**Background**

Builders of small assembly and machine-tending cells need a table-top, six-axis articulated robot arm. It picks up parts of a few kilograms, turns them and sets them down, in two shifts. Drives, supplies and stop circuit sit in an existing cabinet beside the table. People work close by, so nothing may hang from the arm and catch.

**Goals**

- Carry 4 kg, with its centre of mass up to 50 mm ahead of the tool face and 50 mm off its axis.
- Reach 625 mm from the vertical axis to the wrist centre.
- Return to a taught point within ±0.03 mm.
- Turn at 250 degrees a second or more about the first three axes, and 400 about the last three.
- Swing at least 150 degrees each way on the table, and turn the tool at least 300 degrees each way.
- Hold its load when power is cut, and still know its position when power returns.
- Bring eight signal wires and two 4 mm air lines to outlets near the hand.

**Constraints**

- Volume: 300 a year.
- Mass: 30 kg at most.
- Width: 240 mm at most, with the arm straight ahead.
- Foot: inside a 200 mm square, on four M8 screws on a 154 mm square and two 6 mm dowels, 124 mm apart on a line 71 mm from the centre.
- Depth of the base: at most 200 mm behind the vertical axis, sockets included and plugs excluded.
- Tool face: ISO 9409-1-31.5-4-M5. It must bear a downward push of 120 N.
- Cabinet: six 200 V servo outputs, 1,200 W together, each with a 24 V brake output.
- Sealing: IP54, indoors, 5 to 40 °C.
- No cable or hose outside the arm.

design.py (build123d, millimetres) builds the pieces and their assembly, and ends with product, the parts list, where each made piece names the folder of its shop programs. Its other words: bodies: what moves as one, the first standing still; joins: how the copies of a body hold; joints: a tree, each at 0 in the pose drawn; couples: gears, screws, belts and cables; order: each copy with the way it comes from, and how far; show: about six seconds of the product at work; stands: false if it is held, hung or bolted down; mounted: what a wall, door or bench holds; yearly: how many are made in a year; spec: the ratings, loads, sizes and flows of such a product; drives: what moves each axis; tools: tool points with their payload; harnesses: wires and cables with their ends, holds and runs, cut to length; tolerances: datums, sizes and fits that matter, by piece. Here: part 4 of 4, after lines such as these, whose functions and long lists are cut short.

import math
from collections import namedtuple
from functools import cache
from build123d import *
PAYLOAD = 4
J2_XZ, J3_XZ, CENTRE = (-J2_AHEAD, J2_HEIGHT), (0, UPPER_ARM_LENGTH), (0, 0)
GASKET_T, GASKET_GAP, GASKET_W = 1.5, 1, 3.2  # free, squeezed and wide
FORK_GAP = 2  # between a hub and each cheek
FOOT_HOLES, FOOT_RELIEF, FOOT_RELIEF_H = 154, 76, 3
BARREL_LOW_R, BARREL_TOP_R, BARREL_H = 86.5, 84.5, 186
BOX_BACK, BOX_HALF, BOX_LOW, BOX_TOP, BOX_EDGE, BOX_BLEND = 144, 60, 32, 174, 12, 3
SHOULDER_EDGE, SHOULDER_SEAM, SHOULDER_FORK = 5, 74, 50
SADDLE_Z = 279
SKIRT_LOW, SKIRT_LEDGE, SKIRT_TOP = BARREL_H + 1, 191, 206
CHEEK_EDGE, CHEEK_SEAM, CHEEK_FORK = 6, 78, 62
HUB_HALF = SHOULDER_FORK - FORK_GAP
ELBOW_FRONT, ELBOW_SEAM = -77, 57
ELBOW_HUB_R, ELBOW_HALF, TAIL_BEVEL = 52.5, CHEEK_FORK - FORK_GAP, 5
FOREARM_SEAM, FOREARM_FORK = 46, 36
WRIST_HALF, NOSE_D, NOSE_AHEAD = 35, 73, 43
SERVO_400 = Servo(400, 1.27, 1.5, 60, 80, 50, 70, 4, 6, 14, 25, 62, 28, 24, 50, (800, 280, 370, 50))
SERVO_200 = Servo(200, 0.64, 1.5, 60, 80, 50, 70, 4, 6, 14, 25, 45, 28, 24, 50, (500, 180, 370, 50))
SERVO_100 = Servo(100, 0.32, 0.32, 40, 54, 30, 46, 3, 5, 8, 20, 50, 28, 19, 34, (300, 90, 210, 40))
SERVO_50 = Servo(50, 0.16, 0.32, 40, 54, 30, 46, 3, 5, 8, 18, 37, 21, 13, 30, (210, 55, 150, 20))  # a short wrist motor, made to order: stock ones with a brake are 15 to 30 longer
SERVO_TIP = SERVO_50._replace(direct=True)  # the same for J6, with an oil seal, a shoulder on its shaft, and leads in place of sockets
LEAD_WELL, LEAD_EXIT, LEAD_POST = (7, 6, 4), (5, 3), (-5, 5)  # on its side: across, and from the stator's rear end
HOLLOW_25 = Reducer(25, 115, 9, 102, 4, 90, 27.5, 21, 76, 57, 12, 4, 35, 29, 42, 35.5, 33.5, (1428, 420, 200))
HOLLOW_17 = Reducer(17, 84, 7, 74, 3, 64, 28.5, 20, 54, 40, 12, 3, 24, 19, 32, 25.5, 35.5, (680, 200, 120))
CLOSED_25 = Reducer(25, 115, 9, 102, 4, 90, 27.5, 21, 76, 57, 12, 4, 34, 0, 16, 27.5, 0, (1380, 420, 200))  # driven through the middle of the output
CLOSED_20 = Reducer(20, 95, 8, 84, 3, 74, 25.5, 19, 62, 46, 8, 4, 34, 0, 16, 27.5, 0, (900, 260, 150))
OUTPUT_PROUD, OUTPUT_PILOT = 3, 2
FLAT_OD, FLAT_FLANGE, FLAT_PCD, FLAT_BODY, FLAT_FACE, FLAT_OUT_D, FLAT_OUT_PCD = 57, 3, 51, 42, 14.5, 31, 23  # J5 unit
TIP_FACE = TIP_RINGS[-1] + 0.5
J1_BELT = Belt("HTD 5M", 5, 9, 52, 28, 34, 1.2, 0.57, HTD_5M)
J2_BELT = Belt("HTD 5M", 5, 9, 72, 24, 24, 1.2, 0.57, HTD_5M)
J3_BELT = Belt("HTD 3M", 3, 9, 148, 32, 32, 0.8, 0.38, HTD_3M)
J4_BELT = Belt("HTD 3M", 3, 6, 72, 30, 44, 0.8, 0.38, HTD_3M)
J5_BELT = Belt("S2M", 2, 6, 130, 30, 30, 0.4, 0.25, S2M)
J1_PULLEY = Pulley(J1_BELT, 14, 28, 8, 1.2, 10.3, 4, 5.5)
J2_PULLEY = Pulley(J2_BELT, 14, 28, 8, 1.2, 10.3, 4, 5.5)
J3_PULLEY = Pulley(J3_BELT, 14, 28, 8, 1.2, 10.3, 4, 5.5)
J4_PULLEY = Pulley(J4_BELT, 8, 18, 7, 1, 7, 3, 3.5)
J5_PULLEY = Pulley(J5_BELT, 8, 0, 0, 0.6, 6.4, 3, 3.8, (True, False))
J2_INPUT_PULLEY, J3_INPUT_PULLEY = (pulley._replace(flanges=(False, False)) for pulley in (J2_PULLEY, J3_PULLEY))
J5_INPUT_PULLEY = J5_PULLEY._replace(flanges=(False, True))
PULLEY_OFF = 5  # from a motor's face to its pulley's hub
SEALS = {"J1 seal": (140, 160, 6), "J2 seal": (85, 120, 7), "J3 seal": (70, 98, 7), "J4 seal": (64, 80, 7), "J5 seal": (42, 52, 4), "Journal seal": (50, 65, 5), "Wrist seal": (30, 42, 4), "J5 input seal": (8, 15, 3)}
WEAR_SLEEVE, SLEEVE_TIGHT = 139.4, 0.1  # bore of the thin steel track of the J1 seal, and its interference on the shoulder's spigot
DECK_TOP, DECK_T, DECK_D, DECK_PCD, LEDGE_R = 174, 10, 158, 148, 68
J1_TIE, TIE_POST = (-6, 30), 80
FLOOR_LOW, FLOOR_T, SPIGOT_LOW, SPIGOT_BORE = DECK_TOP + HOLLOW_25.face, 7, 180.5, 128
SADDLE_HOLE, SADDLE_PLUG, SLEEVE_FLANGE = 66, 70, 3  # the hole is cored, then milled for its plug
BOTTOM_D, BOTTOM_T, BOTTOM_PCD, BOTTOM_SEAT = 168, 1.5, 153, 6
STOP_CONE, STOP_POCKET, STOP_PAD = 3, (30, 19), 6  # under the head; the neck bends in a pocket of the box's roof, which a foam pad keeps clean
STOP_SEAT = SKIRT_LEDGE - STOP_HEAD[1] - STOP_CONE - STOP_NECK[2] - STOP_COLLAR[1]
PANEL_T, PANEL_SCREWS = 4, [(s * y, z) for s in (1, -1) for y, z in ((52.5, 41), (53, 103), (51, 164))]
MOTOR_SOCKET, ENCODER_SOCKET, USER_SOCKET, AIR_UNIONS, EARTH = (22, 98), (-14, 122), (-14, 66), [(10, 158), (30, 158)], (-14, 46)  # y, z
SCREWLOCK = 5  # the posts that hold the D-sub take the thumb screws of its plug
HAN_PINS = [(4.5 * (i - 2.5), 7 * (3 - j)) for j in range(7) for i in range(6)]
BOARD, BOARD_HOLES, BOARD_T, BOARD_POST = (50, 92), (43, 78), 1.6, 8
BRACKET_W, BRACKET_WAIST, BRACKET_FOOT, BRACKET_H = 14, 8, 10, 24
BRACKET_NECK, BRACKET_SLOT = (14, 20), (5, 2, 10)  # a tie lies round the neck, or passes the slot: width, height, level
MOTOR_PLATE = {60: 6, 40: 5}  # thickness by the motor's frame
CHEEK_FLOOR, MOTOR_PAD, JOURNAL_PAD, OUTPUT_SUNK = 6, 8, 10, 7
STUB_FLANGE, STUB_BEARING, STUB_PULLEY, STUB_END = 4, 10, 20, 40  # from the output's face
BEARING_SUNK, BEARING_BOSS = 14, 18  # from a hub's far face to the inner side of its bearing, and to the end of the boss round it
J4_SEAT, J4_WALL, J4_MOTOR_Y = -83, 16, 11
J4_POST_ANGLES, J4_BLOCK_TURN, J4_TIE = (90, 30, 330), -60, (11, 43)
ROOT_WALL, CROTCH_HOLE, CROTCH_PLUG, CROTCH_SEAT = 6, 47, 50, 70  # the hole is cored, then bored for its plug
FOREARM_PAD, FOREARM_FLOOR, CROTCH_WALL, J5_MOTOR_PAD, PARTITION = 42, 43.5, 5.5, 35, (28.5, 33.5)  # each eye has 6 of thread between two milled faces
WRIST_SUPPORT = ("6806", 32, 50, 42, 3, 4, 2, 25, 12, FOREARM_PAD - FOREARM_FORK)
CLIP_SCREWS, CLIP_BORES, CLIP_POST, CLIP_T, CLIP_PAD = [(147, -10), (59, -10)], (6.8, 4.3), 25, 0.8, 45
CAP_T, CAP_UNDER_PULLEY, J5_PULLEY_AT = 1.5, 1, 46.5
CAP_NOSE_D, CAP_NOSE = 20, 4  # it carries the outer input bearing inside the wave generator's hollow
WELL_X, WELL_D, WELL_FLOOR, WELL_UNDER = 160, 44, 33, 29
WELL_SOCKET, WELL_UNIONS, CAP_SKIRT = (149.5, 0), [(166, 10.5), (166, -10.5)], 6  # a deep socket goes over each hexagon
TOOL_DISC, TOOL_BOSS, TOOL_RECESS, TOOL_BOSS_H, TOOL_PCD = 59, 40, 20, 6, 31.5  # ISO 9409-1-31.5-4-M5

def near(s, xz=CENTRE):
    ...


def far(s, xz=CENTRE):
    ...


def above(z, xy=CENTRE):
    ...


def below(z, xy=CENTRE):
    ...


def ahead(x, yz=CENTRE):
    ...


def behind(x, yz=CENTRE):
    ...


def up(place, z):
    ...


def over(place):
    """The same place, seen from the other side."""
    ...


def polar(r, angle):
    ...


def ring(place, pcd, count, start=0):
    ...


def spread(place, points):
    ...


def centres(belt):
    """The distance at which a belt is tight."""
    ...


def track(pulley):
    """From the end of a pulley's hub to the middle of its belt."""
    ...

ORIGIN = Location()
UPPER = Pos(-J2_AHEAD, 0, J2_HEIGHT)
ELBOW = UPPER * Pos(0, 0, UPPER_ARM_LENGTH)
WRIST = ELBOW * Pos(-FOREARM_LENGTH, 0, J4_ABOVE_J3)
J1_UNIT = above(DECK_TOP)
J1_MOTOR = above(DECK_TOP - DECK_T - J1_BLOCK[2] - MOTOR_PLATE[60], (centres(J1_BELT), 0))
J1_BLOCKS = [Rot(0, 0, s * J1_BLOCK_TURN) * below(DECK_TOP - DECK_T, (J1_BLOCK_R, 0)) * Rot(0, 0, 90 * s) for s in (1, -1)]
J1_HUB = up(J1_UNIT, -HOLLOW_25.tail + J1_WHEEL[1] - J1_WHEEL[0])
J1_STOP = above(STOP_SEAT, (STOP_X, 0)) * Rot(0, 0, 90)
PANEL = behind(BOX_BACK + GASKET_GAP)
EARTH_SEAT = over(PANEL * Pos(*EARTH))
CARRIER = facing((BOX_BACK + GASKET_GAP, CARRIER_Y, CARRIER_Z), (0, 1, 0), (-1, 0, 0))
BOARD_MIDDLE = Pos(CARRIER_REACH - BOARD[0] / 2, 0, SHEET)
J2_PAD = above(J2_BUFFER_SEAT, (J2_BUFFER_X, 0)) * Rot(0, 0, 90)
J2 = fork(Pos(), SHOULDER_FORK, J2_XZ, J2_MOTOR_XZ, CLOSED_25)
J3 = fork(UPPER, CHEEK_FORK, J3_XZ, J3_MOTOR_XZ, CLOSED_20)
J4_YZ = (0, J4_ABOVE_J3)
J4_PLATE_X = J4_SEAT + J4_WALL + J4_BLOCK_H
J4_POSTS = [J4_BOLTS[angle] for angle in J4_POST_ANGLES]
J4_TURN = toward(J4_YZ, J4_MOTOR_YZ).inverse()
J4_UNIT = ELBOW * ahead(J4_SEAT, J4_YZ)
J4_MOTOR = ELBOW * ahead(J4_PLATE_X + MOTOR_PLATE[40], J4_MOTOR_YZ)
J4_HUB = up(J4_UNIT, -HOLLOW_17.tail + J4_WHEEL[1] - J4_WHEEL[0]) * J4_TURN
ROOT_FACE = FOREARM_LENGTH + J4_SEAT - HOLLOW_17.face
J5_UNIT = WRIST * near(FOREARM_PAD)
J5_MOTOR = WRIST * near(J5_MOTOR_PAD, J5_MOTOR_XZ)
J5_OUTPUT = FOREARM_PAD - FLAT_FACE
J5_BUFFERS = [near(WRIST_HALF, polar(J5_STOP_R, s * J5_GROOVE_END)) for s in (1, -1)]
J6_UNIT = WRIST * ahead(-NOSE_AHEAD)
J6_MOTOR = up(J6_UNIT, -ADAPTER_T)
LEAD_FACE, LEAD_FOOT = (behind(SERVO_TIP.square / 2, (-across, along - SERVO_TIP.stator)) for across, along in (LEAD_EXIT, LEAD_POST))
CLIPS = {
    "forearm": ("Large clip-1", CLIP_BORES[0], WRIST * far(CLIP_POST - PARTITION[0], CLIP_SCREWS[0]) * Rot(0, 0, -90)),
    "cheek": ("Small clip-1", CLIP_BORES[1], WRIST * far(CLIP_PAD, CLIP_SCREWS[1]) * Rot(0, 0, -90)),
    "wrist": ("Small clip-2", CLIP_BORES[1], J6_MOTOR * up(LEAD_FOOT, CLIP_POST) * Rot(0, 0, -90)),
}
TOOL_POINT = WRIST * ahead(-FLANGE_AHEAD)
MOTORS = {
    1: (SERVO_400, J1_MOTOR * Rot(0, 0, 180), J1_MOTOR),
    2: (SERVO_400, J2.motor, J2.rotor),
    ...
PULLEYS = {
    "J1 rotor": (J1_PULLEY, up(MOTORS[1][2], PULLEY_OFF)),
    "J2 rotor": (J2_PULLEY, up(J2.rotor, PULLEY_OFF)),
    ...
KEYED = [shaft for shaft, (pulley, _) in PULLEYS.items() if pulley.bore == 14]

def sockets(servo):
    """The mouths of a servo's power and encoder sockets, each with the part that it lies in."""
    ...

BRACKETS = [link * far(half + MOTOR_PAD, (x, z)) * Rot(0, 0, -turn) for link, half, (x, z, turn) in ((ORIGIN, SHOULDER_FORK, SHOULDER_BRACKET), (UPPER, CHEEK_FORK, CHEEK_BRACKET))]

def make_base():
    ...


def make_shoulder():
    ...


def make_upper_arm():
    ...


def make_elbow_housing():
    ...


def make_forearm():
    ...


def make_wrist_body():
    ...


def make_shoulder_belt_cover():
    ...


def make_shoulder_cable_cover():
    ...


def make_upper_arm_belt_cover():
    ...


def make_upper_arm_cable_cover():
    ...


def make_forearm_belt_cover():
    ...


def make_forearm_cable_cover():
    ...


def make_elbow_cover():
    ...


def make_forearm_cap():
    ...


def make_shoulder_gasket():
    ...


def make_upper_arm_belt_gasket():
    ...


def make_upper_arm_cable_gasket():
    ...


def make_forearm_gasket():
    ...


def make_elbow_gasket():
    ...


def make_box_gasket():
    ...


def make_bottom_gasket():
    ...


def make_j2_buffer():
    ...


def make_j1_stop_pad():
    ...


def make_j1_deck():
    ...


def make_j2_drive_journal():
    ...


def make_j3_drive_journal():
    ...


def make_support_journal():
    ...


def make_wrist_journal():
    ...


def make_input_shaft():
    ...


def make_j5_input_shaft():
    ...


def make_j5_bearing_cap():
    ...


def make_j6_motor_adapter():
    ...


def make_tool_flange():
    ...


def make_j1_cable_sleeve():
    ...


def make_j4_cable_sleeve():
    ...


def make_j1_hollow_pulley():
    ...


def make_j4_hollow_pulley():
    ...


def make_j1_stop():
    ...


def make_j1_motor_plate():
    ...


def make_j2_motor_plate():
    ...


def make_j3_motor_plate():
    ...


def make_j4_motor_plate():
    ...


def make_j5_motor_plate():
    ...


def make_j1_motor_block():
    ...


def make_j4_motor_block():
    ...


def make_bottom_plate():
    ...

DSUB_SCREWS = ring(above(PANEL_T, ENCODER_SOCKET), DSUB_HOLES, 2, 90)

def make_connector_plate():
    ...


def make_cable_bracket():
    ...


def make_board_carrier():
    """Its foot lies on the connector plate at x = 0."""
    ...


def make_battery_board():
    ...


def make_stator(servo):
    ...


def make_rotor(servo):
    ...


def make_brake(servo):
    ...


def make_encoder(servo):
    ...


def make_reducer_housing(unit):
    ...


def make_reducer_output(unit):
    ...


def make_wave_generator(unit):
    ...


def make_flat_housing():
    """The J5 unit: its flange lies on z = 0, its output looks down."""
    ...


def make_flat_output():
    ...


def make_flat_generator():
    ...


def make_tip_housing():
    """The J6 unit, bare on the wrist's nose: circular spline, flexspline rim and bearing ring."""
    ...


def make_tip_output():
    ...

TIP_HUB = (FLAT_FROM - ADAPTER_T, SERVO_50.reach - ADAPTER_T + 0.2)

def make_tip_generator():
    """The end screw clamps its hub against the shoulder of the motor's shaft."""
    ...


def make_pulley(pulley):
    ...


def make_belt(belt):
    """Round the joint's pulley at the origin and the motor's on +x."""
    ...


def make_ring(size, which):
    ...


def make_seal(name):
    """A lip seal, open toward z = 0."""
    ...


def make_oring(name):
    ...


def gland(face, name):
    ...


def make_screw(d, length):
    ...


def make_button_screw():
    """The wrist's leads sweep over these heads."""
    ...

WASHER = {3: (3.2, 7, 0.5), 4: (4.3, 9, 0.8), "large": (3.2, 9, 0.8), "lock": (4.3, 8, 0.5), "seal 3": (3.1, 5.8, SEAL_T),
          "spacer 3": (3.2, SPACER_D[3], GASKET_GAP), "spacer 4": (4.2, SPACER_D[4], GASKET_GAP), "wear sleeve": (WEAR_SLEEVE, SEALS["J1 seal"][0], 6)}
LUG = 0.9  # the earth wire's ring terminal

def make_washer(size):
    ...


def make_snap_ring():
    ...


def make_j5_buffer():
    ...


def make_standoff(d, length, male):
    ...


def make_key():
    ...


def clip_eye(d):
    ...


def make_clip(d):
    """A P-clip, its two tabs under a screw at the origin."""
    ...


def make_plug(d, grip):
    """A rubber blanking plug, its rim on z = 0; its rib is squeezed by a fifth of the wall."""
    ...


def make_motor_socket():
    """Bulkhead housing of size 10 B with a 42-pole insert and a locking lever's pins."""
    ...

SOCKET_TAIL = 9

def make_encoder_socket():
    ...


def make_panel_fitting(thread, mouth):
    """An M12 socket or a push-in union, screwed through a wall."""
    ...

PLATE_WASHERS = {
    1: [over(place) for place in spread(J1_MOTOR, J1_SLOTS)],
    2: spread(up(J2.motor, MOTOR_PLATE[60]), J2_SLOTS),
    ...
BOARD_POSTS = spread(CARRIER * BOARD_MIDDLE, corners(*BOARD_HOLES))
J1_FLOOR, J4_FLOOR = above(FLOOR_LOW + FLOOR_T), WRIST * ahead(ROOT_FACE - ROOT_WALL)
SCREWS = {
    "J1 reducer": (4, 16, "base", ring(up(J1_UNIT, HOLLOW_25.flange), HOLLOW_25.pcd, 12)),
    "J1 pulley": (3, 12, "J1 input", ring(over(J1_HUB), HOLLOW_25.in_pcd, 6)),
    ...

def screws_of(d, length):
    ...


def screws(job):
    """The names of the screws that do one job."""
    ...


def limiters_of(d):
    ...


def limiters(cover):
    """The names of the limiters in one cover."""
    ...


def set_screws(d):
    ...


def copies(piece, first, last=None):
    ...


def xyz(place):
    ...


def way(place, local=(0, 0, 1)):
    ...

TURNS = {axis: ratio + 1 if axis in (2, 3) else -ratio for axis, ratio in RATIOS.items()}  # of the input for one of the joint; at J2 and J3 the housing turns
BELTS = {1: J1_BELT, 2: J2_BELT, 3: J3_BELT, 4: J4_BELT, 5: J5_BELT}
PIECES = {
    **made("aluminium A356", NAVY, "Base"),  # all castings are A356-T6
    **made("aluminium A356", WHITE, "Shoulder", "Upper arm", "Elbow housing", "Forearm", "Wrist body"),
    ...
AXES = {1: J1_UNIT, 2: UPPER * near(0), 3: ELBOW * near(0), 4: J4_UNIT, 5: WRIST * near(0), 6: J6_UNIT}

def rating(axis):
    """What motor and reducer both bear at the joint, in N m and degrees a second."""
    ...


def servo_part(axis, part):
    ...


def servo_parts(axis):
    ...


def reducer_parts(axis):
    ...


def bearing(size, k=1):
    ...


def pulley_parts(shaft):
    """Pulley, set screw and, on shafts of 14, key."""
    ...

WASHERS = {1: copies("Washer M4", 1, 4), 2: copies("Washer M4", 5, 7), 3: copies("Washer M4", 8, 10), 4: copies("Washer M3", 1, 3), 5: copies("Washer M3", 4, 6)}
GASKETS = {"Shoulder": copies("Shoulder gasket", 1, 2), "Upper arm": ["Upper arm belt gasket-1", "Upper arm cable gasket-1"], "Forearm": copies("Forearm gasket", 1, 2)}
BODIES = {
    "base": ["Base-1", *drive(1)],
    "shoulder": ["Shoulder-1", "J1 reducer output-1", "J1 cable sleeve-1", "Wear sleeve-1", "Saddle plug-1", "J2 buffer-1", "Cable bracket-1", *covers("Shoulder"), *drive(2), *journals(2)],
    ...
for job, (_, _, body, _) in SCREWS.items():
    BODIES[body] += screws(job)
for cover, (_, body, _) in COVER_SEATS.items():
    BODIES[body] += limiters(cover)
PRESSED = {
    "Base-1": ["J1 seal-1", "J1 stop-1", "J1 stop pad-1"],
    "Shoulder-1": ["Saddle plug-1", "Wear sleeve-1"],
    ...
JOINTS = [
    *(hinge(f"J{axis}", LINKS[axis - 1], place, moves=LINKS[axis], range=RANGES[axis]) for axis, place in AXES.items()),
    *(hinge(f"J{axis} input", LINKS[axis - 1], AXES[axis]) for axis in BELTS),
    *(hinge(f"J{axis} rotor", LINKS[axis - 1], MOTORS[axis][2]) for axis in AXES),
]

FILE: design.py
COUPLES = [
    *({"follows": f"J{axis} {'input' if axis in BELTS else 'rotor'}", "drive": f"J{axis}", "ratio": turns, "unit": True,
       "between": [f"J{axis} wave generator-1", f"J{axis} reducer {'housing' if axis in (2, 3) else 'output'}-1"]} for axis, turns in TURNS.items()),
    *({"follows": f"J{axis} rotor", "drive": f"J{axis} input", "belt": f"J{axis} belt-1", "between": [f"J{axis} pulley-1", f"J{axis} hollow pulley-1" if axis in (1, 4) else f"J{axis} input pulley-1"]} for axis in BELTS),
]

# ---------------------------------------------------------------- order of assembly
TOP, UNDER, NEAR, FAR, FRONT, REAR = [0, 0, 1], [0, 0, -1], [0, -1, 0], [0, 1, 0], [-1, 0, 0], [1, 0, 0]


def put(names, source=None, travel=150, **more):
    return {"put": [names] if isinstance(names, str) else names, **({"from": source, "travel": travel} if source else more)}


def tighten(job, travel=150):
    return put(screws(job), way(SCREWS[job][3][0]), travel)


def aside(name, steps, *how, **more):
    return [{"group": name, "steps": steps}, put(f"@{name}", *how, **more)]


def pulley_steps(shaft):
    (wheel, grub, *key), place = pulley_parts(shaft), PULLEYS[shaft][1]
    across, along = way(place, (1, 0, 0)), way(place)
    inward = lambda lift: [[lift * v for v in across], [60 * v for v in along]]
    return [*(put(k, path=inward(4)) for k in key), put(wheel, along, 60), put(grub, path=inward(18 if key else 13))]


def motor_steps(axis):
    """On the bench. A belt that runs between the motor pulley's two flanges is looped over them here, and slides onto the joint's open pulley as the motor goes in."""
    belt = [put(f"J{axis} belt-1", in_place="opened")] if all(PULLEYS[f"J{axis} rotor"][0].flanges) else []
    return [put(f"J{axis} motor plate-1"), put(servo_parts(axis), way(over(MOTORS[axis][1])), 40), tighten(f"J{axis} motor"), *pulley_steps(f"J{axis} rotor"), *belt]


def tension_steps(axis):
    """The motor is drawn along its slots with a spring balance, and screwed fast; the belt's note is the check."""
    return [put(WASHERS[axis], way(PLATE_WASHERS[axis][0])), tighten(f"J{axis} plate")]


def hub_steps(axis):
    return [put(bearing("6810", axis - 1), NEAR), put(f"Snap ring-{axis - 1}", NEAR), put(f"Journal seal-{axis - 1}", FAR),
            put(reducer_parts(axis), NEAR), tighten(f"J{axis} reducer"), put(f"J{axis} seal-1", NEAR)]


def fork_steps(axis):
    name, k = f"J{axis}", axis - 1
    return [
        put(f"Input shaft-{k}", NEAR), tighten(f"{name} shaft"), put(bearing("6902", k), NEAR),
        put(f"{name} O-ring-1", NEAR), put(f"{name} drive journal-1", NEAR), tighten(f"{name} output"),
        put(f"Journal O-ring-{k}", FAR), put(f"Support journal-{k}", FAR), tighten(f"{name} support"),
        tighten(f"{name} drive journal"),  # last, so that it settles in its play where both bearings are in line
        tighten(f"{name} stop"), *pulley_steps(f"{name} input"),
        *aside(f"{name} motor", motor_steps(axis), NEAR, 200), *tension_steps(axis),
        put(f"Cable bracket-{k}", FAR), tighten(f"{name} bracket"),
    ]


def cover_steps(cover, seal, source):
    return [put(seal, source), *aside(cover, [put(f"{cover.capitalize()}-1"), put(limiters(cover), source)], source), tighten(cover)]


ORDER = [
    put("Base-1"), put("J1 stop-1", TOP), put("J1 stop pad-1", TOP),
    *aside("J1 drive", [
        put("J1 deck-1"), put(reducer_parts(1), TOP), tighten("J1 reducer"), put("J1 hollow pulley-1", UNDER), tighten("J1 pulley"), put(copies("J1 motor block", 1, 2), UNDER), tighten("J1 blocks"),
        *aside("J1 motor", [*motor_steps(1), put("Standoff M4x80-1", UNDER)], UNDER), *tension_steps(1)], path=[[0, 0, 23], [-25, 0, 0], [0, 0, 200]]),
    tighten("deck"), put("J1 seal-1", TOP),
    *aside("shoulder", [put("Shoulder-1"), put("Wear sleeve-1", UNDER), put("J2 buffer-1", TOP)], TOP),
    tighten("J1 output", 250), put("J1 cable sleeve-1", TOP, 320), tighten("J1 sleeve", 250),
    *aside("upper arm", [put("Upper arm-1"), *hub_steps(2)], TOP, 200), *fork_steps(2),
    *aside("elbow", [
        put("Elbow housing-1"), *hub_steps(3)[:3], put("J4 O-ring-1", FRONT),
        *aside("J4 reducer", [put(reducer_parts(4)), put("J4 hollow pulley-1", REAR), tighten("J4 pulley")], FRONT), tighten("J4 reducer"),
        put("J4 motor block-1", REAR), put(copies("Sealing washer M3", 1, 3), FRONT), tighten("J4 block"),
        *aside("J4 motor", [*motor_steps(4), put("Standoff M4x80-2", REAR)], REAR, 200), *tension_steps(4),
        *hub_steps(3)[3:]], TOP, 200), *fork_steps(3),
    *aside("forearm", [put("Forearm-1"), put("J4 seal-1", REAR)], FRONT), tighten("J4 output", 250), put("J4 cable sleeve-1", FRONT, 320), tighten("J4 sleeve", 250), put("Crotch plug-1", FRONT),
    put("User socket-2", TOP), put(copies("Air union", 3, 4), TOP), put("Forearm cap-1", TOP),
    *aside("wrist", [put("Wrist body-1"), put("J5 seal-1", NEAR), put(copies("J5 buffer", 1, 2), NEAR), put(bearing("6806"), FAR), put("Wrist seal-1", FAR)], FRONT),
    put("J5 O-ring-1", NEAR), *aside("J5 reducer", [put(reducer_parts(5)), put("J5 input shaft-1", FAR), put(bearing("685"), FAR), put(bearing("688"), NEAR), put("Output O-ring-1", FAR)], NEAR),
    put("Mouth O-ring-1", NEAR), *aside("J5 cap", [put("J5 bearing cap-1"), put("J5 input seal-1", NEAR)], NEAR), tighten("J5 reducer"), tighten("J5 output"),
    put("Wrist O-ring-1", FAR), put("Wrist journal-1", FAR), put(copies("Button screw", 1, 4), FAR),
    *aside("J5 motor", motor_steps(5), NEAR), put("J5 belt-1", NEAR), *pulley_steps("J5 input"), *tension_steps(5), tighten("J5 stop"), put("Standoff M4x25-1", FAR),
    put("J6 O-ring-1", FRONT), *aside("J6 drive", [
        put(servo_parts(6)), put("Face O-ring-1", FRONT), put("J6 motor adapter-1", FRONT), tighten("J6 motor"), put("Mouth O-ring-2", FRONT),
        put(reducer_parts(6), FRONT), tighten("J6 adapter"), put("Large washer-1", FRONT), tighten("J6 generator")], FRONT),
    tighten("J6 reducer"), put("Face O-ring-2", FRONT), put("Tool flange-1", FRONT), tighten("tool flange"),
    put("Standoff M4x25-2", FAR), put([clip for clip, _, _ in CLIPS.values()], FAR), tighten("clips"), tighten("wrist clip"),
    put("Saddle plug-1", path=[[0, 0, 6], [150, 0, 0]]),  # after the harness, which is drawn through J1 by way of its hole
    put("Box gasket-1", REAR), put(copies("Spacer M4", 1, len(PANEL_SCREWS)), REAR), *aside("panel", [
        put("Connector plate-1"), put("Motor socket-1", REAR), tighten("motor socket"), put("Encoder socket-1", REAR), put(copies(f"Standoff M3x{SCREWLOCK}", 1, 2), REAR), put("User socket-1", REAR), put(copies("Air union", 1, 2), REAR),
        put("Earth lock washer-1", FRONT), put("Earth washer-1", FRONT), put("Earth screw-1", FRONT),
        put("Board carrier-1", FRONT), tighten("carrier"), put(copies(f"Standoff M3x{BOARD_POST}", 1, 4), FAR), tighten("board posts"), put("Battery board-1", path=[[0, 2, 0], [-100, 0, 0]]), tighten("board", 20)], REAR),
    tighten("panel"), put("Bottom gasket-1", UNDER), put(copies("Spacer M3", 1, 4), UNDER), put("Bottom plate-1", UNDER), tighten("bottom"),
    *(step for link, seals in GASKETS.items() for kind, *how in zip(("belt", "cable"), seals, (NEAR, FAR)) for step in cover_steps(f"{link.lower()} {kind} cover", *how)),
    *cover_steps("elbow cover", "Elbow gasket-1", REAR),
]

# ---------------------------------------------------------------- wiring
# The cabinet holds drives, brake outputs and stop circuit; its stop button drops the drives' contactors, and the brakes close by their springs.
# 200 V three-phase, drives 1 to 6 with their overload trips: motor socket, six pins an axis; 2.8 A to J1 and J2, 1.6 A to J3, 1 A to J4, 0.6 A to J5 and J6, three times that at peak
# 24 V, brake outputs 1 to 6: motor socket, 0.3 A each
# 5 V and RS-485, encoder inputs 1 to 6: encoder socket, four pins an axis, 0.1 A each; each pair's screen runs from the socket's shell to pin 7 of its encoder
# 3.6 V, battery board: one pair to each encoder
# Earth: the connector plate has a stud of its own and bonds the base through six screws; each link takes the AWG20 earth core of its motor,
# which is bolted into it bare metal on bare metal: 0.06 ohm of wire to the wrist
# 24 V user signals, 0.5 A each, and two air lines: from the connector plate to the well under the forearm's cap
MOTOR_WIRES = {400: ("AWG20", 2.8), 200: ("AWG22", 1.6), 100: ("AWG24", 1), 50: ("AWG26", 0.6)}
EARTH_WIRE, INSULATION = "AWG20", "PTFE flex"  # fine-stranded, for torsion
USER_COLOURS = ("white", "brown", "green", "yellow", "grey", "pink", "blue", "red")


MOTOR_PLUGS = {"m": "Micro-Fit 2x3", "e": "DF11 2x4"}
J6_PLUGS = {"m": WRIST * behind(102, (46, -14)), "e": WRIST * behind(102, (46, 2))}  # the wrist's leads part here, under the forearm's cable cover


def plug(axis, kind):
    if axis == 6:
        return inline("forearm", J6_PLUGS[kind], f"Wrist leads.{kind}", MOTOR_PLUGS[kind])
    part, mouth = sockets(MOTORS[axis][0])[kind == "e"]
    place = MOTORS[axis][1] * mouth
    return {"on": servo_part(axis, part.title()), "by": MOTOR_PLUGS[kind], "at": xyz(place), "out": way(place), "row": way(place, (1, 0, 0)), "keyed": "each branch reaches only its own motor"}


def tail(copy, by, seat, pins=()):
    """The inner end of a panel socket or union."""
    place = up(seat, -SOCKET_TAIL)
    return {"on": copy, "by": by, "at": xyz(place), "out": way(over(place)), **({"pins": {str(k): xyz(pin) for k, pin in enumerate(spread(place, pins), 1)}} if pins else {})}


def inline(body, place, mate, by="DF11 2x4"):
    return {"body": body, "by": by, "at": xyz(place), "out": way(place), "row": way(place, (1, 0, 0)), "mates": mate}


def tie(copy, place, along):
    return {"tie": copy, "at": xyz(place), "along": way(place, along)}


def bracket_tie(k, r):
    """A bundle of radius r lies across the finger that stands in a cable bay."""
    return tie(f"Cable bracket-{k}", BRACKETS[k - 1] * Pos(BRACKET_FOOT - r, 0, sum(BRACKET_NECK) / 2), (0, -1, 0))


def clipped(hold):
    copy, d, place = CLIPS[hold]
    return {"by": copy, "at": xyz(place * clip_eye(d)), "along": way(over(place * clip_eye(d)))}


def led(link, *points):
    return [xyz(link * Pos(*point)) for point in points]


def sleeved(*via):
    return {"via": list(via), "cover": "braid"}


def power_cores(axis):
    """Net, wire and amps at pins 1 to 6 of a motor's plug."""
    size, amps = MOTOR_WIRES[MOTORS[axis][0].watts]
    cores = [(f"U{axis}", size, "red", amps), (f"V{axis}", size, "white", amps), (f"W{axis}", size, "black", amps), ("PE", EARTH_WIRE, "green-yellow", 0),
             (f"BRAKE+{axis}", "AWG26", "yellow", 0.3), (f"BRAKE-{axis}", "AWG26", "blue", 0.3)]
    return [(net, f"{gauge} {INSULATION} {colour}", load) for net, gauge, colour, load in cores]


def supply_cores(axis):
    """Net, source, pin of the encoder's plug, wire and amps."""
    cores = [(f"+5V_{axis}", f"data.{4 * axis - 3}", 1, "red", 0.1), (f"COM{axis}", f"data.{4 * axis - 2}", 2, "black", 0.1),
             ("VBAT", f"battery.{2 * axis - 1}", 5, "orange", 0.001), ("GND", f"battery.{2 * axis}", 6, "brown", 0.001)]
    return [(net, source, pin, f"AWG28 {INSULATION} {colour}", load) for net, source, pin, colour, load in cores]


def axis_wires(axis):
    return [*([net, f"power.{6 * axis - 6 + pin}", f"m{axis}.{pin}", *wire] for pin, (net, *wire) in enumerate(power_cores(axis), 1)),
            *([net, source, f"e{axis}.{pin}", *wire] for net, source, pin, *wire in supply_cores(axis))]


def data_pair(axis, start, end, pins):
    """An encoder's screened pair, from three pins at its start to the encoder's plug."""
    cores = [(f"D+{axis}", "3", "blue", 0.02), (f"D-{axis}", "4", "white", 0.02), ("SHIELD", "7", "drain", 0)]
    return {"kind": "2x0.05 screened twisted pair, PTFE robot cable", "d": 1.5, "from": start, "to": end, "cores": [[net, str(pin), *rest] for (net, *rest), pin in zip(cores, pins)]}


PLATE_FACE, WELL = up(PANEL, PANEL_T), WRIST * above(WELL_FLOOR)
LEAD_ROOT = J6_MOTOR * up(LEAD_FACE, -LEAD_WELL[2])
M12_PINS = [*(polar(2.8, 360 * k / 7) for k in range(7)), (0, 0)]
UNIONS = spread(PLATE_FACE, AIR_UNIONS) + spread(WELL, WELL_UNIONS)
# Every end unplugs, and the motor socket's insert passes back through its cut-out, so the J1 and J4 belts come off over the harness.
# Socket, body, seat, place of the plug from there, length of the leads
PIGTAILS = {"user": ("User socket-1", "base", PLATE_FACE * Pos(*USER_SOCKET), above(-28) * Rot(0, 0, 90), 15), "outlet": ("User socket-2", "forearm", WELL * Pos(*WELL_SOCKET), near(-26, (0, -21)), 28)}
HARNESSES = [{
    "name": "Arm",
    "after": "Small clip-1",
    "ends": {
        "power": tail("Motor socket-1", "ferrule", PLATE_FACE * Pos(*MOTOR_SOCKET), HAN_PINS),  # crimp contacts, and the last is the insert's leading earth contact
        "data": {**tail("Encoder socket-1", "DF11 2x15", PLATE_FACE * Pos(*ENCODER_SOCKET)), "row": TOP},
        **{name: inline(body, over(seat * place), f"{name.title()} leads.plug") for name, (_, body, seat, place, _) in PIGTAILS.items()},
        "battery": {"board": "Battery board-1", "ref": "J1"},
        "earth": {"on": "Earth screw-1", "by": "ring M4", "at": xyz(up(EARTH_SEAT, WASHER["lock"][2])), "out": FAR, "row": FRONT},
        **{f"{kind}{axis}": plug(axis, kind) for axis in AXES for kind in MOTOR_PLUGS},
        **{f"air{k}": tail(f"Air union-{k}", "fitting", seat) for k, seat in enumerate(UNIONS, 1)},
    },
    "holds": {
        "box": {"at": [88, 42, 80], "along": [-0.8, 0, -0.6]},
        "base": tie("Standoff M4x80-1", Pos(J1_TIE[0], J1_TIE[1] - 10.5, 46), TOP),
        "shoulder": bracket_tie(1, 6.2), "knee": bracket_tie(2, 5.7),
        "window": {"by": "tape", "on": "Shoulder-1", "at": [-34, SHOULDER_FORK + CHEEK_FLOOR + 3, 280], "along": [0.3, 0, -1]},
        "elbow": tie("Standoff M4x80-2", ELBOW * Pos(40, J4_TIE[0] - 9.5, J4_TIE[1]), FRONT),
        "forearm": clipped("forearm"),
    },
    # Each length over a joint is tied with that joint in the middle of its range (J2 at 20 degrees, J3 at -72), so that it twists as far one way as the other.
    "runs": [
        ["power", 60, "box"], ["data", 100, "box"], ["user", 85, "box"], ["battery", 100, "box"], ["earth", 90, "box"],
        ["air1", 125, [120, 22, 140], [112, 34, 108], "box"], ["air2", 115, [118, 38, 140], [110, 44, 108], "box"],
        sleeved("box", 200, [56, 48, 54], [20, 66, 36], [-18, 62, 20], [-18, 34, 16], "base"),  # a service loop: the connector plate draws out with the cells, still plugged
        ["base", 80, [-12, 10, 76], [-10, 0, 66], "m1"], ["base", 120, [-20, 12, 70], [-22, 0, 36], "e1"],
        sleeved("base", 340, [-3, 2, 125], [4, 0, 198], [30, 4, 220], [46, 36, 226], [42, 74, 234], [16, 84, 262], "shoulder"),
        sleeved("shoulder", 70, [-28, 76, 306], "window"), ["window", 150, [0, 62, 256], [24, 44, 252], [27, 15, 248], "m2"], ["window", 105, [2, 64, 248], [18, 52, 241], "e2"],
        sleeved("shoulder", 325, *led(UPPER, (10, 80, -25), (0, 55, 0), (4, 22, 20), (20, 18, 66), (14, 52, 110)), "knee"),
        ["knee", 140, *led(UPPER, (24, 82, 190), (44, 76, 160), (41, 56, 128)), "m3"], ["knee", 135, *led(UPPER, (20, 80, 186), (34, 74, 160), (20, 54, 130)), "e3"],
        sleeved("knee", 296, *led(ELBOW, (-2, 92, -50), (-4, 76, -10), (10, 46, 2), (44, 28, -2), (72, 14, 18)), "elbow"),
        ["elbow", 72, *led(ELBOW, (20, 4, 36), (14, 10, 14)), "m4"], ["elbow", 100, *led(ELBOW, (22, -2, 30), (38, -2, 10), (54, 4, 2)), "e4"],
        sleeved("elbow", 200, *led(ELBOW, (-36, 0, 15), (-110, 0, 15)), "forearm"),
        ["forearm", 85, *led(WRIST, (132, 12, 8), (131, 36, 14), (142, 46, 13)), "outlet"], ["forearm", 20, "m5"], ["forearm", 50, "e5"],
        ["forearm", 70, *led(WRIST, (132, 22, -12)), "m6"], ["forearm", 70, *led(WRIST, (132, 24, 2)), "e6"],
        # Through J4 the hoses lie beside the braid, and run on untied in a loop under the J5 motor.
        *(["elbow", length, *led(ELBOW, (-30, s, 17), (-110, s, 15)), *led(WRIST, (160, s / 2 - 12, -2), (130, s / 2 - 20, -22), (100 + s, 4, s - 34), (126, 32, s - 36), (158, 16 + y / 2, -24), (x, y, 0)), f"air{k}"]
          for k, (x, y), s, length in zip((3, 4), WELL_UNIONS, (4, -4), (385, 405))),
    ],
    "wires": [*(wire for axis in AXES for wire in axis_wires(axis)), ["PE", "power.42", "earth.1", "AWG16 PTFE green-yellow"],
              *([f"USER{pin}", f"user.{pin}", f"outlet.{pin}", f"AWG28 {INSULATION} {colour}", 0.5] for pin, colour in enumerate(USER_COLOURS, 1))],
    "cables": [{"kind": "PU hose 4x2.5", "d": 4, "from": f"air{k}", "to": f"air{k + 2}"} for k in (1, 2)]
            + [data_pair(axis, "data", f"e{axis}", (4 * axis - 1, 4 * axis, 24 + axis)) for axis in AXES],
}, {
    # Clipped on the wrist and on the cheek, and led round J5 in a loop between the two, which winds and unwinds.
    "name": "Wrist leads",
    "after": "Small clip-1",
    "ends": {
        "motor": {"on": servo_part(6, "Stator"), "by": "lead", "at": xyz(LEAD_ROOT), "out": FAR, "pins": {str(k + 1): xyz(LEAD_ROOT * Pos(k % 4 - 1.5, k // 4 - 1.5)) for k in range(13)}},
        **{kind: inline("forearm", over(place), f"Arm.{kind}6", MOTOR_PLUGS[kind]) for kind, place in J6_PLUGS.items()},
    },
    "holds": {hold: clipped(hold) for hold in ("wrist", "cheek")},
    "runs": [
        ["motor", 42, *led(WRIST, (-1, 36, 8)), "wrist"],
        sleeved("wrist", 126, *led(WRIST, (-6, 51, -21), (-19, 51, -7), (-10, 52, 11), (14, 52, 12)), "cheek"),
        ["cheek", 40, "m"], ["cheek", 42, "e"],
    ],
    "wires": [*([net, f"motor.{pin}", f"m.{pin}", *wire] for pin, (net, *wire) in enumerate(power_cores(6), 1)),
              *([net, f"motor.{6 + pin}", f"e.{pin}", *wire] for net, _, pin, *wire in supply_cores(6))],
    "cables": [data_pair(6, "motor", "e", (9, 10, 13))],
}, *({
    "name": f"{name.title()} leads",
    "after": copy,
    "ends": {"socket": tail(copy, "lead", seat, M12_PINS), "plug": inline(body, seat * place, f"Arm.{name}")},
    "runs": [["socket", length, "plug"]],
    "wires": [[f"USER{pin}", f"socket.{pin}", f"plug.{pin}", f"AWG28 PTFE {colour}", 0.5] for pin, colour in enumerate(USER_COLOURS, 1)],
} for name, (copy, body, seat, place, length) in PIGTAILS.items())]

product = {
    "name": "Six-axis articulated robot, 4 kg",
    "yearly": 300,
    "pieces": PIECES,
    "bodies": BODIES,
    "joins": [*([part, home, "press"] for home, parts in PRESSED.items() for part in parts), ["J2 buffer-1", "Shoulder-1", "glue"],
              ["Snap ring-1", "Upper arm-1", "snap"], ["Snap ring-2", "Elbow housing-1", "snap"]],
    "joints": JOINTS,
    "couples": COUPLES,
    "drives": [{"joint": f"J{axis}", "by": [servo_part(axis, "Stator"), servo_part(axis, "Rotor")], **rating(axis), "brake": True} for axis in AXES],
    "tools": [{"on": "Tool flange-1", "at": xyz(TOOL_POINT), "payload_kg": PAYLOAD}],
    "harnesses": HARNESSES,
    "order": ORDER,
    "tolerances": {"Shoulder": {"features": [{"at": [0, (WEAR_SLEEVE + SLEEVE_TIGHT) / 2, (SPIGOT_LOW + SKIRT_LOW) / 2], "size": "js8"}]}},  # the seat of the wear sleeve
    "show": [
        {"move": {"J1": -45, "J2": 30, "J3": 10, "J5": 50}, "seconds": 1},
        {"move": {"J2": 52, "J3": 14, "J5": 24, "J6": -90}, "seconds": 0.8},
        {"move": {"J1": 20, "J2": -25, "J3": -15, "J4": 120, "J5": -60, "J6": 90}, "seconds": 1.3},
        {"move": {"J1": 130, "J2": 25, "J3": 5, "J4": 0, "J5": 60, "J6": 270}, "seconds": 1.3},
        {"move": {"J2": 52, "J3": 14, "J5": 24}, "seconds": 0.7},
        {"move": {f"J{axis}": 0 for axis in AXES}, "seconds": 1.4},
    ],
    "stands": False,
    "mounted": ["Base-1"],
    "spec": {
        "grams": 25000, "ip": 54,
        "volts": 200, "watts": sum(servo.watts for servo, _, _ in MOTORS.values()),
        "loads": [{"on": "Tool flange-1", "newtons": 3 * 10 * PAYLOAD, "way": UNDER, "at": xyz(TOOL_POINT)}],  # the payload at 3 g
        "mates": [["Tool flange-1", f"PCD {TOOL_PCD}"], ["Base-1", f"holes {FOOT_HOLES}"]],
    },
}

if __name__ == "__main__":
    forks = (J2, J3)
    assembly = Compound(children=[
        ORIGIN * make_base(),  # Base-1
        ORIGIN * make_shoulder(),  # Shoulder-1
        UPPER * make_upper_arm(),  # Upper arm-1
        ELBOW * make_elbow_housing(),  # Elbow housing-1
        WRIST * make_forearm(),  # Forearm-1
        WRIST * make_wrist_body(),  # Wrist body-1
        up(J6_UNIT, TIP_FACE) * make_tool_flange(),  # Tool flange-1
        ORIGIN * make_shoulder_belt_cover(),  # Shoulder belt cover-1
        ORIGIN * make_shoulder_cable_cover(),  # Shoulder cable cover-1
        UPPER * make_upper_arm_belt_cover(),  # Upper arm belt cover-1
        UPPER * make_upper_arm_cable_cover(),  # Upper arm cable cover-1
        ELBOW * make_elbow_cover(),  # Elbow cover-1
        WRIST * make_forearm_belt_cover(),  # Forearm belt cover-1
        WRIST * make_forearm_cable_cover(),  # Forearm cable cover-1
        WRIST * make_forearm_cap(),  # Forearm cap-1
        *[near(s) * make_shoulder_gasket() for s in (SHOULDER_SEAM, -SHOULDER_SEAM - GASKET_T)],  # Shoulder gasket
        UPPER * near(CHEEK_SEAM) * make_upper_arm_belt_gasket(),  # Upper arm belt gasket-1
        UPPER * near(-CHEEK_SEAM - GASKET_T) * make_upper_arm_cable_gasket(),  # Upper arm cable gasket-1
        *[WRIST * near(s) * make_forearm_gasket() for s in (FOREARM_SEAM, -FOREARM_SEAM - GASKET_T)],  # Forearm gasket
        ELBOW * behind(ELBOW_SEAM) * make_elbow_gasket(),  # Elbow gasket-1
        behind(BOX_BACK) * make_box_gasket(),  # Box gasket-1
        above(SADDLE_Z + 0.4) * make_plug(SADDLE_PLUG, 4.5),  # Saddle plug-1
        WRIST * ahead(CROTCH_SEAT) * make_plug(CROTCH_PLUG, 4),  # Crotch plug-1
        below(BOTTOM_SEAT) * make_bottom_gasket(),  # Bottom gasket-1
        *[place * make_washer("spacer 3") for place in ring(below(BOTTOM_SEAT), BOTTOM_PCD, 4, 45)],  # Spacer M3
        *[behind(BOX_BACK, yz) * make_washer("spacer 4") for yz in PANEL_SCREWS],  # Spacer M4
        *[ELBOW * ahead(J4_SEAT - HOLLOW_17.flange, yz) * make_washer("seal 3") for yz in J4_POSTS],  # Sealing washer M3
        below(BOTTOM_SEAT - GASKET_GAP) * make_bottom_plate(),  # Bottom plate-1
        J1_STOP * make_j1_stop(),  # J1 stop-1
        up(J1_STOP, BOX_TOP - STOP_SEAT - STOP_PAD - 0.5) * make_j1_stop_pad(),  # J1 stop pad-1
        J2_PAD * make_j2_buffer(),  # J2 buffer-1
        *[WRIST * place * make_j5_buffer() for place in J5_BUFFERS],  # J5 buffer
        PANEL * make_connector_plate(),  # Connector plate-1
        PANEL * above(PANEL_T, MOTOR_SOCKET) * make_motor_socket(),  # Motor socket-1
        PANEL * above(PANEL_T, ENCODER_SOCKET) * make_encoder_socket(),  # Encoder socket-1
        *[place * make_panel_fitting(12, 9) for place in (PANEL * above(PANEL_T, USER_SOCKET), WRIST * above(WELL_FLOOR, WELL_SOCKET))],  # User socket
        *[place * make_panel_fitting(10, 4) for place in spread(up(PANEL, PANEL_T), AIR_UNIONS) + spread(WRIST * above(WELL_FLOOR), WELL_UNIONS)],  # Air union
        EARTH_SEAT * make_washer("lock"),  # Earth lock washer-1
        up(EARTH_SEAT, WASHER["lock"][2] + LUG) * make_washer(4),  # Earth washer-1
        up(EARTH_SEAT, WASHER["lock"][2] + LUG + WASHER[4][2]) * make_screw(4, 6),  # Earth screw-1
        *[PANEL * up(place, 1) * make_standoff(3, SCREWLOCK, True) for place in DSUB_SCREWS],  # Standoff M3x5
        CARRIER * make_board_carrier(),  # Board carrier-1
        up(CARRIER * BOARD_MIDDLE, BOARD_POST) * make_battery_board(),  # Battery board-1
        *[place * make_standoff(3, BOARD_POST, False) for place in BOARD_POSTS],  # Standoff M3x8
        *[MOTORS[axis][1] * make_stator(SERVO_400) for axis in (1, 2)],  # Stator 400 W
        *[MOTORS[axis][2] * make_rotor(SERVO_400) for axis in (1, 2)],  # Rotor 400 W
        *[MOTORS[axis][1] * make_brake(SERVO_400) for axis in (1, 2)],  # Brake 400 W
        *[MOTORS[axis][1] * make_encoder(SERVO_400) for axis in (1, 2)],  # Encoder 400 W
        MOTORS[3][1] * make_stator(SERVO_200),  # Stator 200 W-1
        MOTORS[3][2] * make_rotor(SERVO_200),  # Rotor 200 W-1
        MOTORS[3][1] * make_brake(SERVO_200),  # Brake 200 W-1
        MOTORS[3][1] * make_encoder(SERVO_200),  # Encoder 200 W-1
        MOTORS[4][1] * make_stator(SERVO_100),  # Stator 100 W-1
        MOTORS[4][2] * make_rotor(SERVO_100),  # Rotor 100 W-1
        MOTORS[4][1] * make_brake(SERVO_100),  # Brake 100 W-1
        MOTORS[4][1] * make_encoder(SERVO_100),  # Encoder 100 W-1
        MOTORS[5][1] * make_stator(SERVO_50),  # Stator 50 W-1
        MOTORS[5][2] * make_rotor(SERVO_50),  # Rotor 50 W-1
        MOTORS[5][1] * make_brake(SERVO_50),  # Brake 50 W-1
        MOTORS[5][1] * make_encoder(SERVO_50),  # Encoder 50 W-1
        MOTORS[6][1] * make_stator(SERVO_TIP),  # Stator 50 W direct-1
        MOTORS[6][2] * make_rotor(SERVO_TIP),  # Rotor 50 W direct-1
        MOTORS[6][1] * make_brake(SERVO_TIP),  # Brake 50 W direct-1
        MOTORS[6][1] * make_encoder(SERVO_TIP),  # Encoder 50 W direct-1
        J1_MOTOR * make_j1_motor_plate(),  # J1 motor plate-1
        J2.motor * make_j2_motor_plate(),  # J2 motor plate-1
        J3.motor * make_j3_motor_plate(),  # J3 motor plate-1
        J4_MOTOR * make_j4_motor_plate(),  # J4 motor plate-1
        J5_MOTOR * make_j5_motor_plate(),  # J5 motor plate-1
        J6_MOTOR * make_j6_motor_adapter(),  # J6 motor adapter-1
        J1_UNIT * make_reducer_housing(HOLLOW_25),  # J1 reducer housing-1
        J1_UNIT * make_reducer_output(HOLLOW_25),  # J1 reducer output-1
        J1_UNIT * make_wave_generator(HOLLOW_25),  # J1 wave generator-1
        J2.unit * make_reducer_housing(CLOSED_25),  # J2 reducer housing-1
        J2.unit * make_reducer_output(CLOSED_25),  # J2 reducer output-1
        up(J2.input, -CLOSED_25.face) * make_wave_generator(CLOSED_25),  # J2 wave generator-1
        J3.unit * make_reducer_housing(CLOSED_20),  # J3 reducer housing-1
        J3.unit * make_reducer_output(CLOSED_20),  # J3 reducer output-1
        up(J3.input, -CLOSED_20.face) * make_wave_generator(CLOSED_20),  # J3 wave generator-1
        J4_UNIT * make_reducer_housing(HOLLOW_17),  # J4 reducer housing-1
        J4_UNIT * make_reducer_output(HOLLOW_17),  # J4 reducer output-1
        J4_UNIT * J4_TURN * make_wave_generator(HOLLOW_17),  # J4 wave generator-1
        J5_UNIT * make_flat_housing(),  # J5 reducer housing-1
        J5_UNIT * make_flat_output(),  # J5 reducer output-1
        J5_UNIT * make_flat_generator(),  # J5 wave generator-1
        J6_UNIT * make_tip_housing(),  # J6 reducer housing-1
        J6_UNIT * make_tip_output(),  # J6 reducer output-1
        J6_UNIT * make_tip_generator(),  # J6 wave generator-1
        up(J6_UNIT, TIP_HUB[1]) * make_washer("large"),  # Large washer-1
        up(J1_UNIT, -DECK_T) * make_j1_deck(),  # J1 deck-1
        J2.output * make_j2_drive_journal(),  # J2 drive journal-1
        J3.output * make_j3_drive_journal(),  # J3 drive journal-1
        *[joint.support * make_support_journal() for joint in forks],  # Support journal
        WRIST * far(FOREARM_FORK) * Rot(0, 0, 45) * make_wrist_journal(),  # Wrist journal-1
        *[joint.input * make_input_shaft() for joint in forks],  # Input shaft
        WRIST * near(J5_OUTPUT) * make_j5_input_shaft(),  # J5 input shaft-1
        up(J5_UNIT, FLAT_FLANGE) * make_j5_bearing_cap(),  # J5 bearing cap-1
        J1_FLOOR * make_j1_cable_sleeve(),  # J1 cable sleeve-1
        J4_FLOOR * make_j4_cable_sleeve(),  # J4 cable sleeve-1
        J1_HUB * make_j1_hollow_pulley(),  # J1 hollow pulley-1
        J4_HUB * make_j4_hollow_pulley(),  # J4 hollow pulley-1
        PULLEYS["J1 rotor"][1] * make_pulley(J1_PULLEY),  # J1 pulley-1
        PULLEYS["J2 rotor"][1] * make_pulley(J2_PULLEY),  # J2 pulley-1
        PULLEYS["J2 input"][1] * make_pulley(J2_INPUT_PULLEY),  # J2 input pulley-1
        PULLEYS["J3 rotor"][1] * make_pulley(J3_PULLEY),  # J3 pulley-1
        PULLEYS["J3 input"][1] * make_pulley(J3_INPUT_PULLEY),  # J3 input pulley-1
        PULLEYS["J4 rotor"][1] * make_pulley(J4_PULLEY),  # J4 pulley-1
        PULLEYS["J5 rotor"][1] * make_pulley(J5_PULLEY),  # J5 pulley-1
        PULLEYS["J5 input"][1] * make_pulley(J5_INPUT_PULLEY),  # J5 input pulley-1
        *[PULLEYS[shaft][1] * make_key() for shaft in KEYED],  # Key
        *set_screws(4),  # Set screw M4
        *set_screws(3),  # Set screw M3
        J1_MOTOR * Pos(-centres(J1_BELT), 0, PULLEY_OFF + track(J1_PULLEY)) * make_belt(J1_BELT),  # J1 belt-1
        up(J2.input, STUB_PULLEY + track(J2_PULLEY)) * make_belt(J2_BELT),  # J2 belt-1
        up(J3.input, STUB_PULLEY + track(J3_PULLEY)) * make_belt(J3_BELT),  # J3 belt-1
        J4_MOTOR * J4_TURN * Pos(-centres(J4_BELT), 0, PULLEY_OFF + track(J4_PULLEY)) * make_belt(J4_BELT),  # J4 belt-1
        WRIST * near(J5_PULLEY_AT + track(J5_PULLEY)) * make_belt(J5_BELT),  # J5 belt-1
        *[up(joint.support, -FORK_GAP - BEARING_SUNK) * make_ring("6810", "inner") for joint in forks],  # Bearing 6810 inner
        *[up(joint.support, -FORK_GAP - BEARING_SUNK) * make_ring("6810", "outer") for joint in forks],  # Bearing 6810 outer
        *[up(joint.support, -FORK_GAP - BEARING_SUNK) * make_snap_ring() for joint in forks],  # Snap ring
        *[up(joint.output, STUB_BEARING) * make_ring("6902", "inner") for joint in forks],  # Bearing 6902 inner
        *[up(joint.output, STUB_BEARING) * make_ring("6902", "outer") for joint in forks],  # Bearing 6902 outer
        *[place * make_button_screw() for place in ring(WRIST * far(FOREARM_PAD + WRIST_SUPPORT[6]), WRIST_SUPPORT[3], WRIST_SUPPORT[5], 45)],  # Button screw
        WRIST * far(FOREARM_FORK - WRIST_SUPPORT[8]) * make_ring("6806", "inner"),  # Bearing 6806 inner-1
        WRIST * far(FOREARM_FORK - WRIST_SUPPORT[8]) * make_ring("6806", "outer"),  # Bearing 6806 outer-1
        up(J5_UNIT, -CAP_NOSE) * make_ring("688", "inner"),  # Bearing 688 inner-1
        up(J5_UNIT, -CAP_NOSE) * make_ring("688", "outer"),  # Bearing 688 outer-1
        WRIST * far(-J5_OUTPUT) * make_ring("685", "inner"),  # Bearing 685 inner-1
        WRIST * far(-J5_OUTPUT) * make_ring("685", "outer"),  # Bearing 685 outer-1
        above(BARREL_H - SEALS["J1 seal"][2]) * make_seal("J1 seal"),  # J1 seal-1
        below(SKIRT_LOW) * make_washer("wear sleeve"),  # Wear sleeve-1
        UPPER * near(HUB_HALF - SEALS["J2 seal"][2]) * make_seal("J2 seal"),  # J2 seal-1
        ELBOW * near(ELBOW_HALF - SEALS["J3 seal"][2]) * make_seal("J3 seal"),  # J3 seal-1
        WRIST * behind(ROOT_FACE + OUTPUT_PILOT) * make_seal("J4 seal"),  # J4 seal-1
        WRIST * near(WRIST_HALF - SEALS["J5 seal"][2]) * make_seal("J5 seal"),  # J5 seal-1
        up(J5_UNIT, FLAT_FLANGE + CAP_UNDER_PULLEY - SEALS["J5 input seal"][2]) * make_seal("J5 input seal"),  # J5 input seal-1
        *[up(joint.support, -FORK_GAP - SEALS["Journal seal"][2]) * make_seal("Journal seal") for joint in forks],  # Journal seal
        WRIST * far(WRIST_HALF - SEALS["Wrist seal"][2]) * make_seal("Wrist seal"),  # Wrist seal-1
        gland(near(SHOULDER_FORK + JOURNAL_PAD, J2_XZ), "J2 O-ring") * make_oring("J2 O-ring"),  # J2 O-ring-1
        gland(ELBOW * near(CHEEK_FORK + JOURNAL_PAD), "J3 O-ring") * make_oring("J3 O-ring"),  # J3 O-ring-1
        *[gland(up(joint.support, JOURNAL_PAD), "Journal O-ring") * make_oring("Journal O-ring") for joint in forks],  # Journal O-ring
        gland(J4_UNIT, "J4 O-ring") * make_oring("J4 O-ring"),  # J4 O-ring-1
        gland(J5_UNIT, "J5 O-ring") * make_oring("J5 O-ring"),  # J5 O-ring-1
        gland(WRIST * far(FOREARM_PAD), "Wrist O-ring") * make_oring("Wrist O-ring"),  # Wrist O-ring-1
        gland(J6_UNIT, "J6 O-ring") * make_oring("J6 O-ring"),  # J6 O-ring-1
        *[gland(face, "Mouth O-ring") * make_oring("Mouth O-ring") for face in (up(J5_UNIT, FLAT_FLANGE), over(J6_UNIT))],  # Mouth O-ring
        *[gland(face, "Face O-ring") * make_oring("Face O-ring") for face in (J6_MOTOR, up(J6_UNIT, TIP_FACE))],  # Face O-ring
        gland(WRIST * far(-J5_OUTPUT), "Output O-ring") * make_oring("Output O-ring"),  # Output O-ring-1
        *[place * make_cable_bracket() for place in BRACKETS],  # Cable bracket
        *[place * make_j1_motor_block() for place in J1_BLOCKS],  # J1 motor block
        *[place * make_standoff(4, TIE_POST, True) for place in (below(J1_MOTOR.position.Z, J1_TIE), ELBOW * behind(J4_PLATE_X + MOTOR_PLATE[40], J4_TIE))],  # Standoff M4x80
        *[place * make_standoff(4, CLIP_POST, True) for place in (WRIST * far(-PARTITION[0], CLIP_SCREWS[0]), J6_MOTOR * LEAD_FOOT)],  # Standoff M4x25
        CLIPS["forearm"][2] * make_clip(CLIP_BORES[0]),  # Large clip-1
        *[CLIPS[hold][2] * make_clip(CLIP_BORES[1]) for hold in ("cheek", "wrist")],  # Small clip
        ELBOW * behind(J4_SEAT + J4_WALL, J4_YZ) * Rot(0, 0, J4_BLOCK_TURN) * make_j4_motor_block(),  # J4 motor block-1
        *[place * make_washer(4) for axis in (1, 2, 3) for place in PLATE_WASHERS[axis]],  # Washer M4
        *[place * make_washer(3) for axis in (4, 5) for place in PLATE_WASHERS[axis]],  # Washer M3
        *limiters_of(3),  # Limiter M3
        *limiters_of(4),  # Limiter M4
        *screws_of(3, 5),  # Screw M3x5
        *screws_of(3, 6),  # Screw M3x6
        *screws_of(3, 8),  # Screw M3x8
        *screws_of(3, 10),  # Screw M3x10
        *screws_of(3, 12),  # Screw M3x12
        *screws_of(3, 16),  # Screw M3x16
        *screws_of(3, 25),  # Screw M3x25
        *screws_of(3, 30),  # Screw M3x30
        *screws_of(4, 8),  # Screw M4x8
        *screws_of(4, 12),  # Screw M4x12
        *screws_of(4, 14),  # Screw M4x14
        *screws_of(4, 16),  # Screw M4x16
        *screws_of(4, 30),  # Screw M4x30
        *screws_of(5, 14),  # Screw M5x14
        *screws_of(5, 16),  # Screw M5x16
        *screws_of(5, 20),  # Screw M5x20
        *screws_of(6, 12),  # Screw M6x12
        *screws_of(8, 12),  # Screw M8x12
    ])
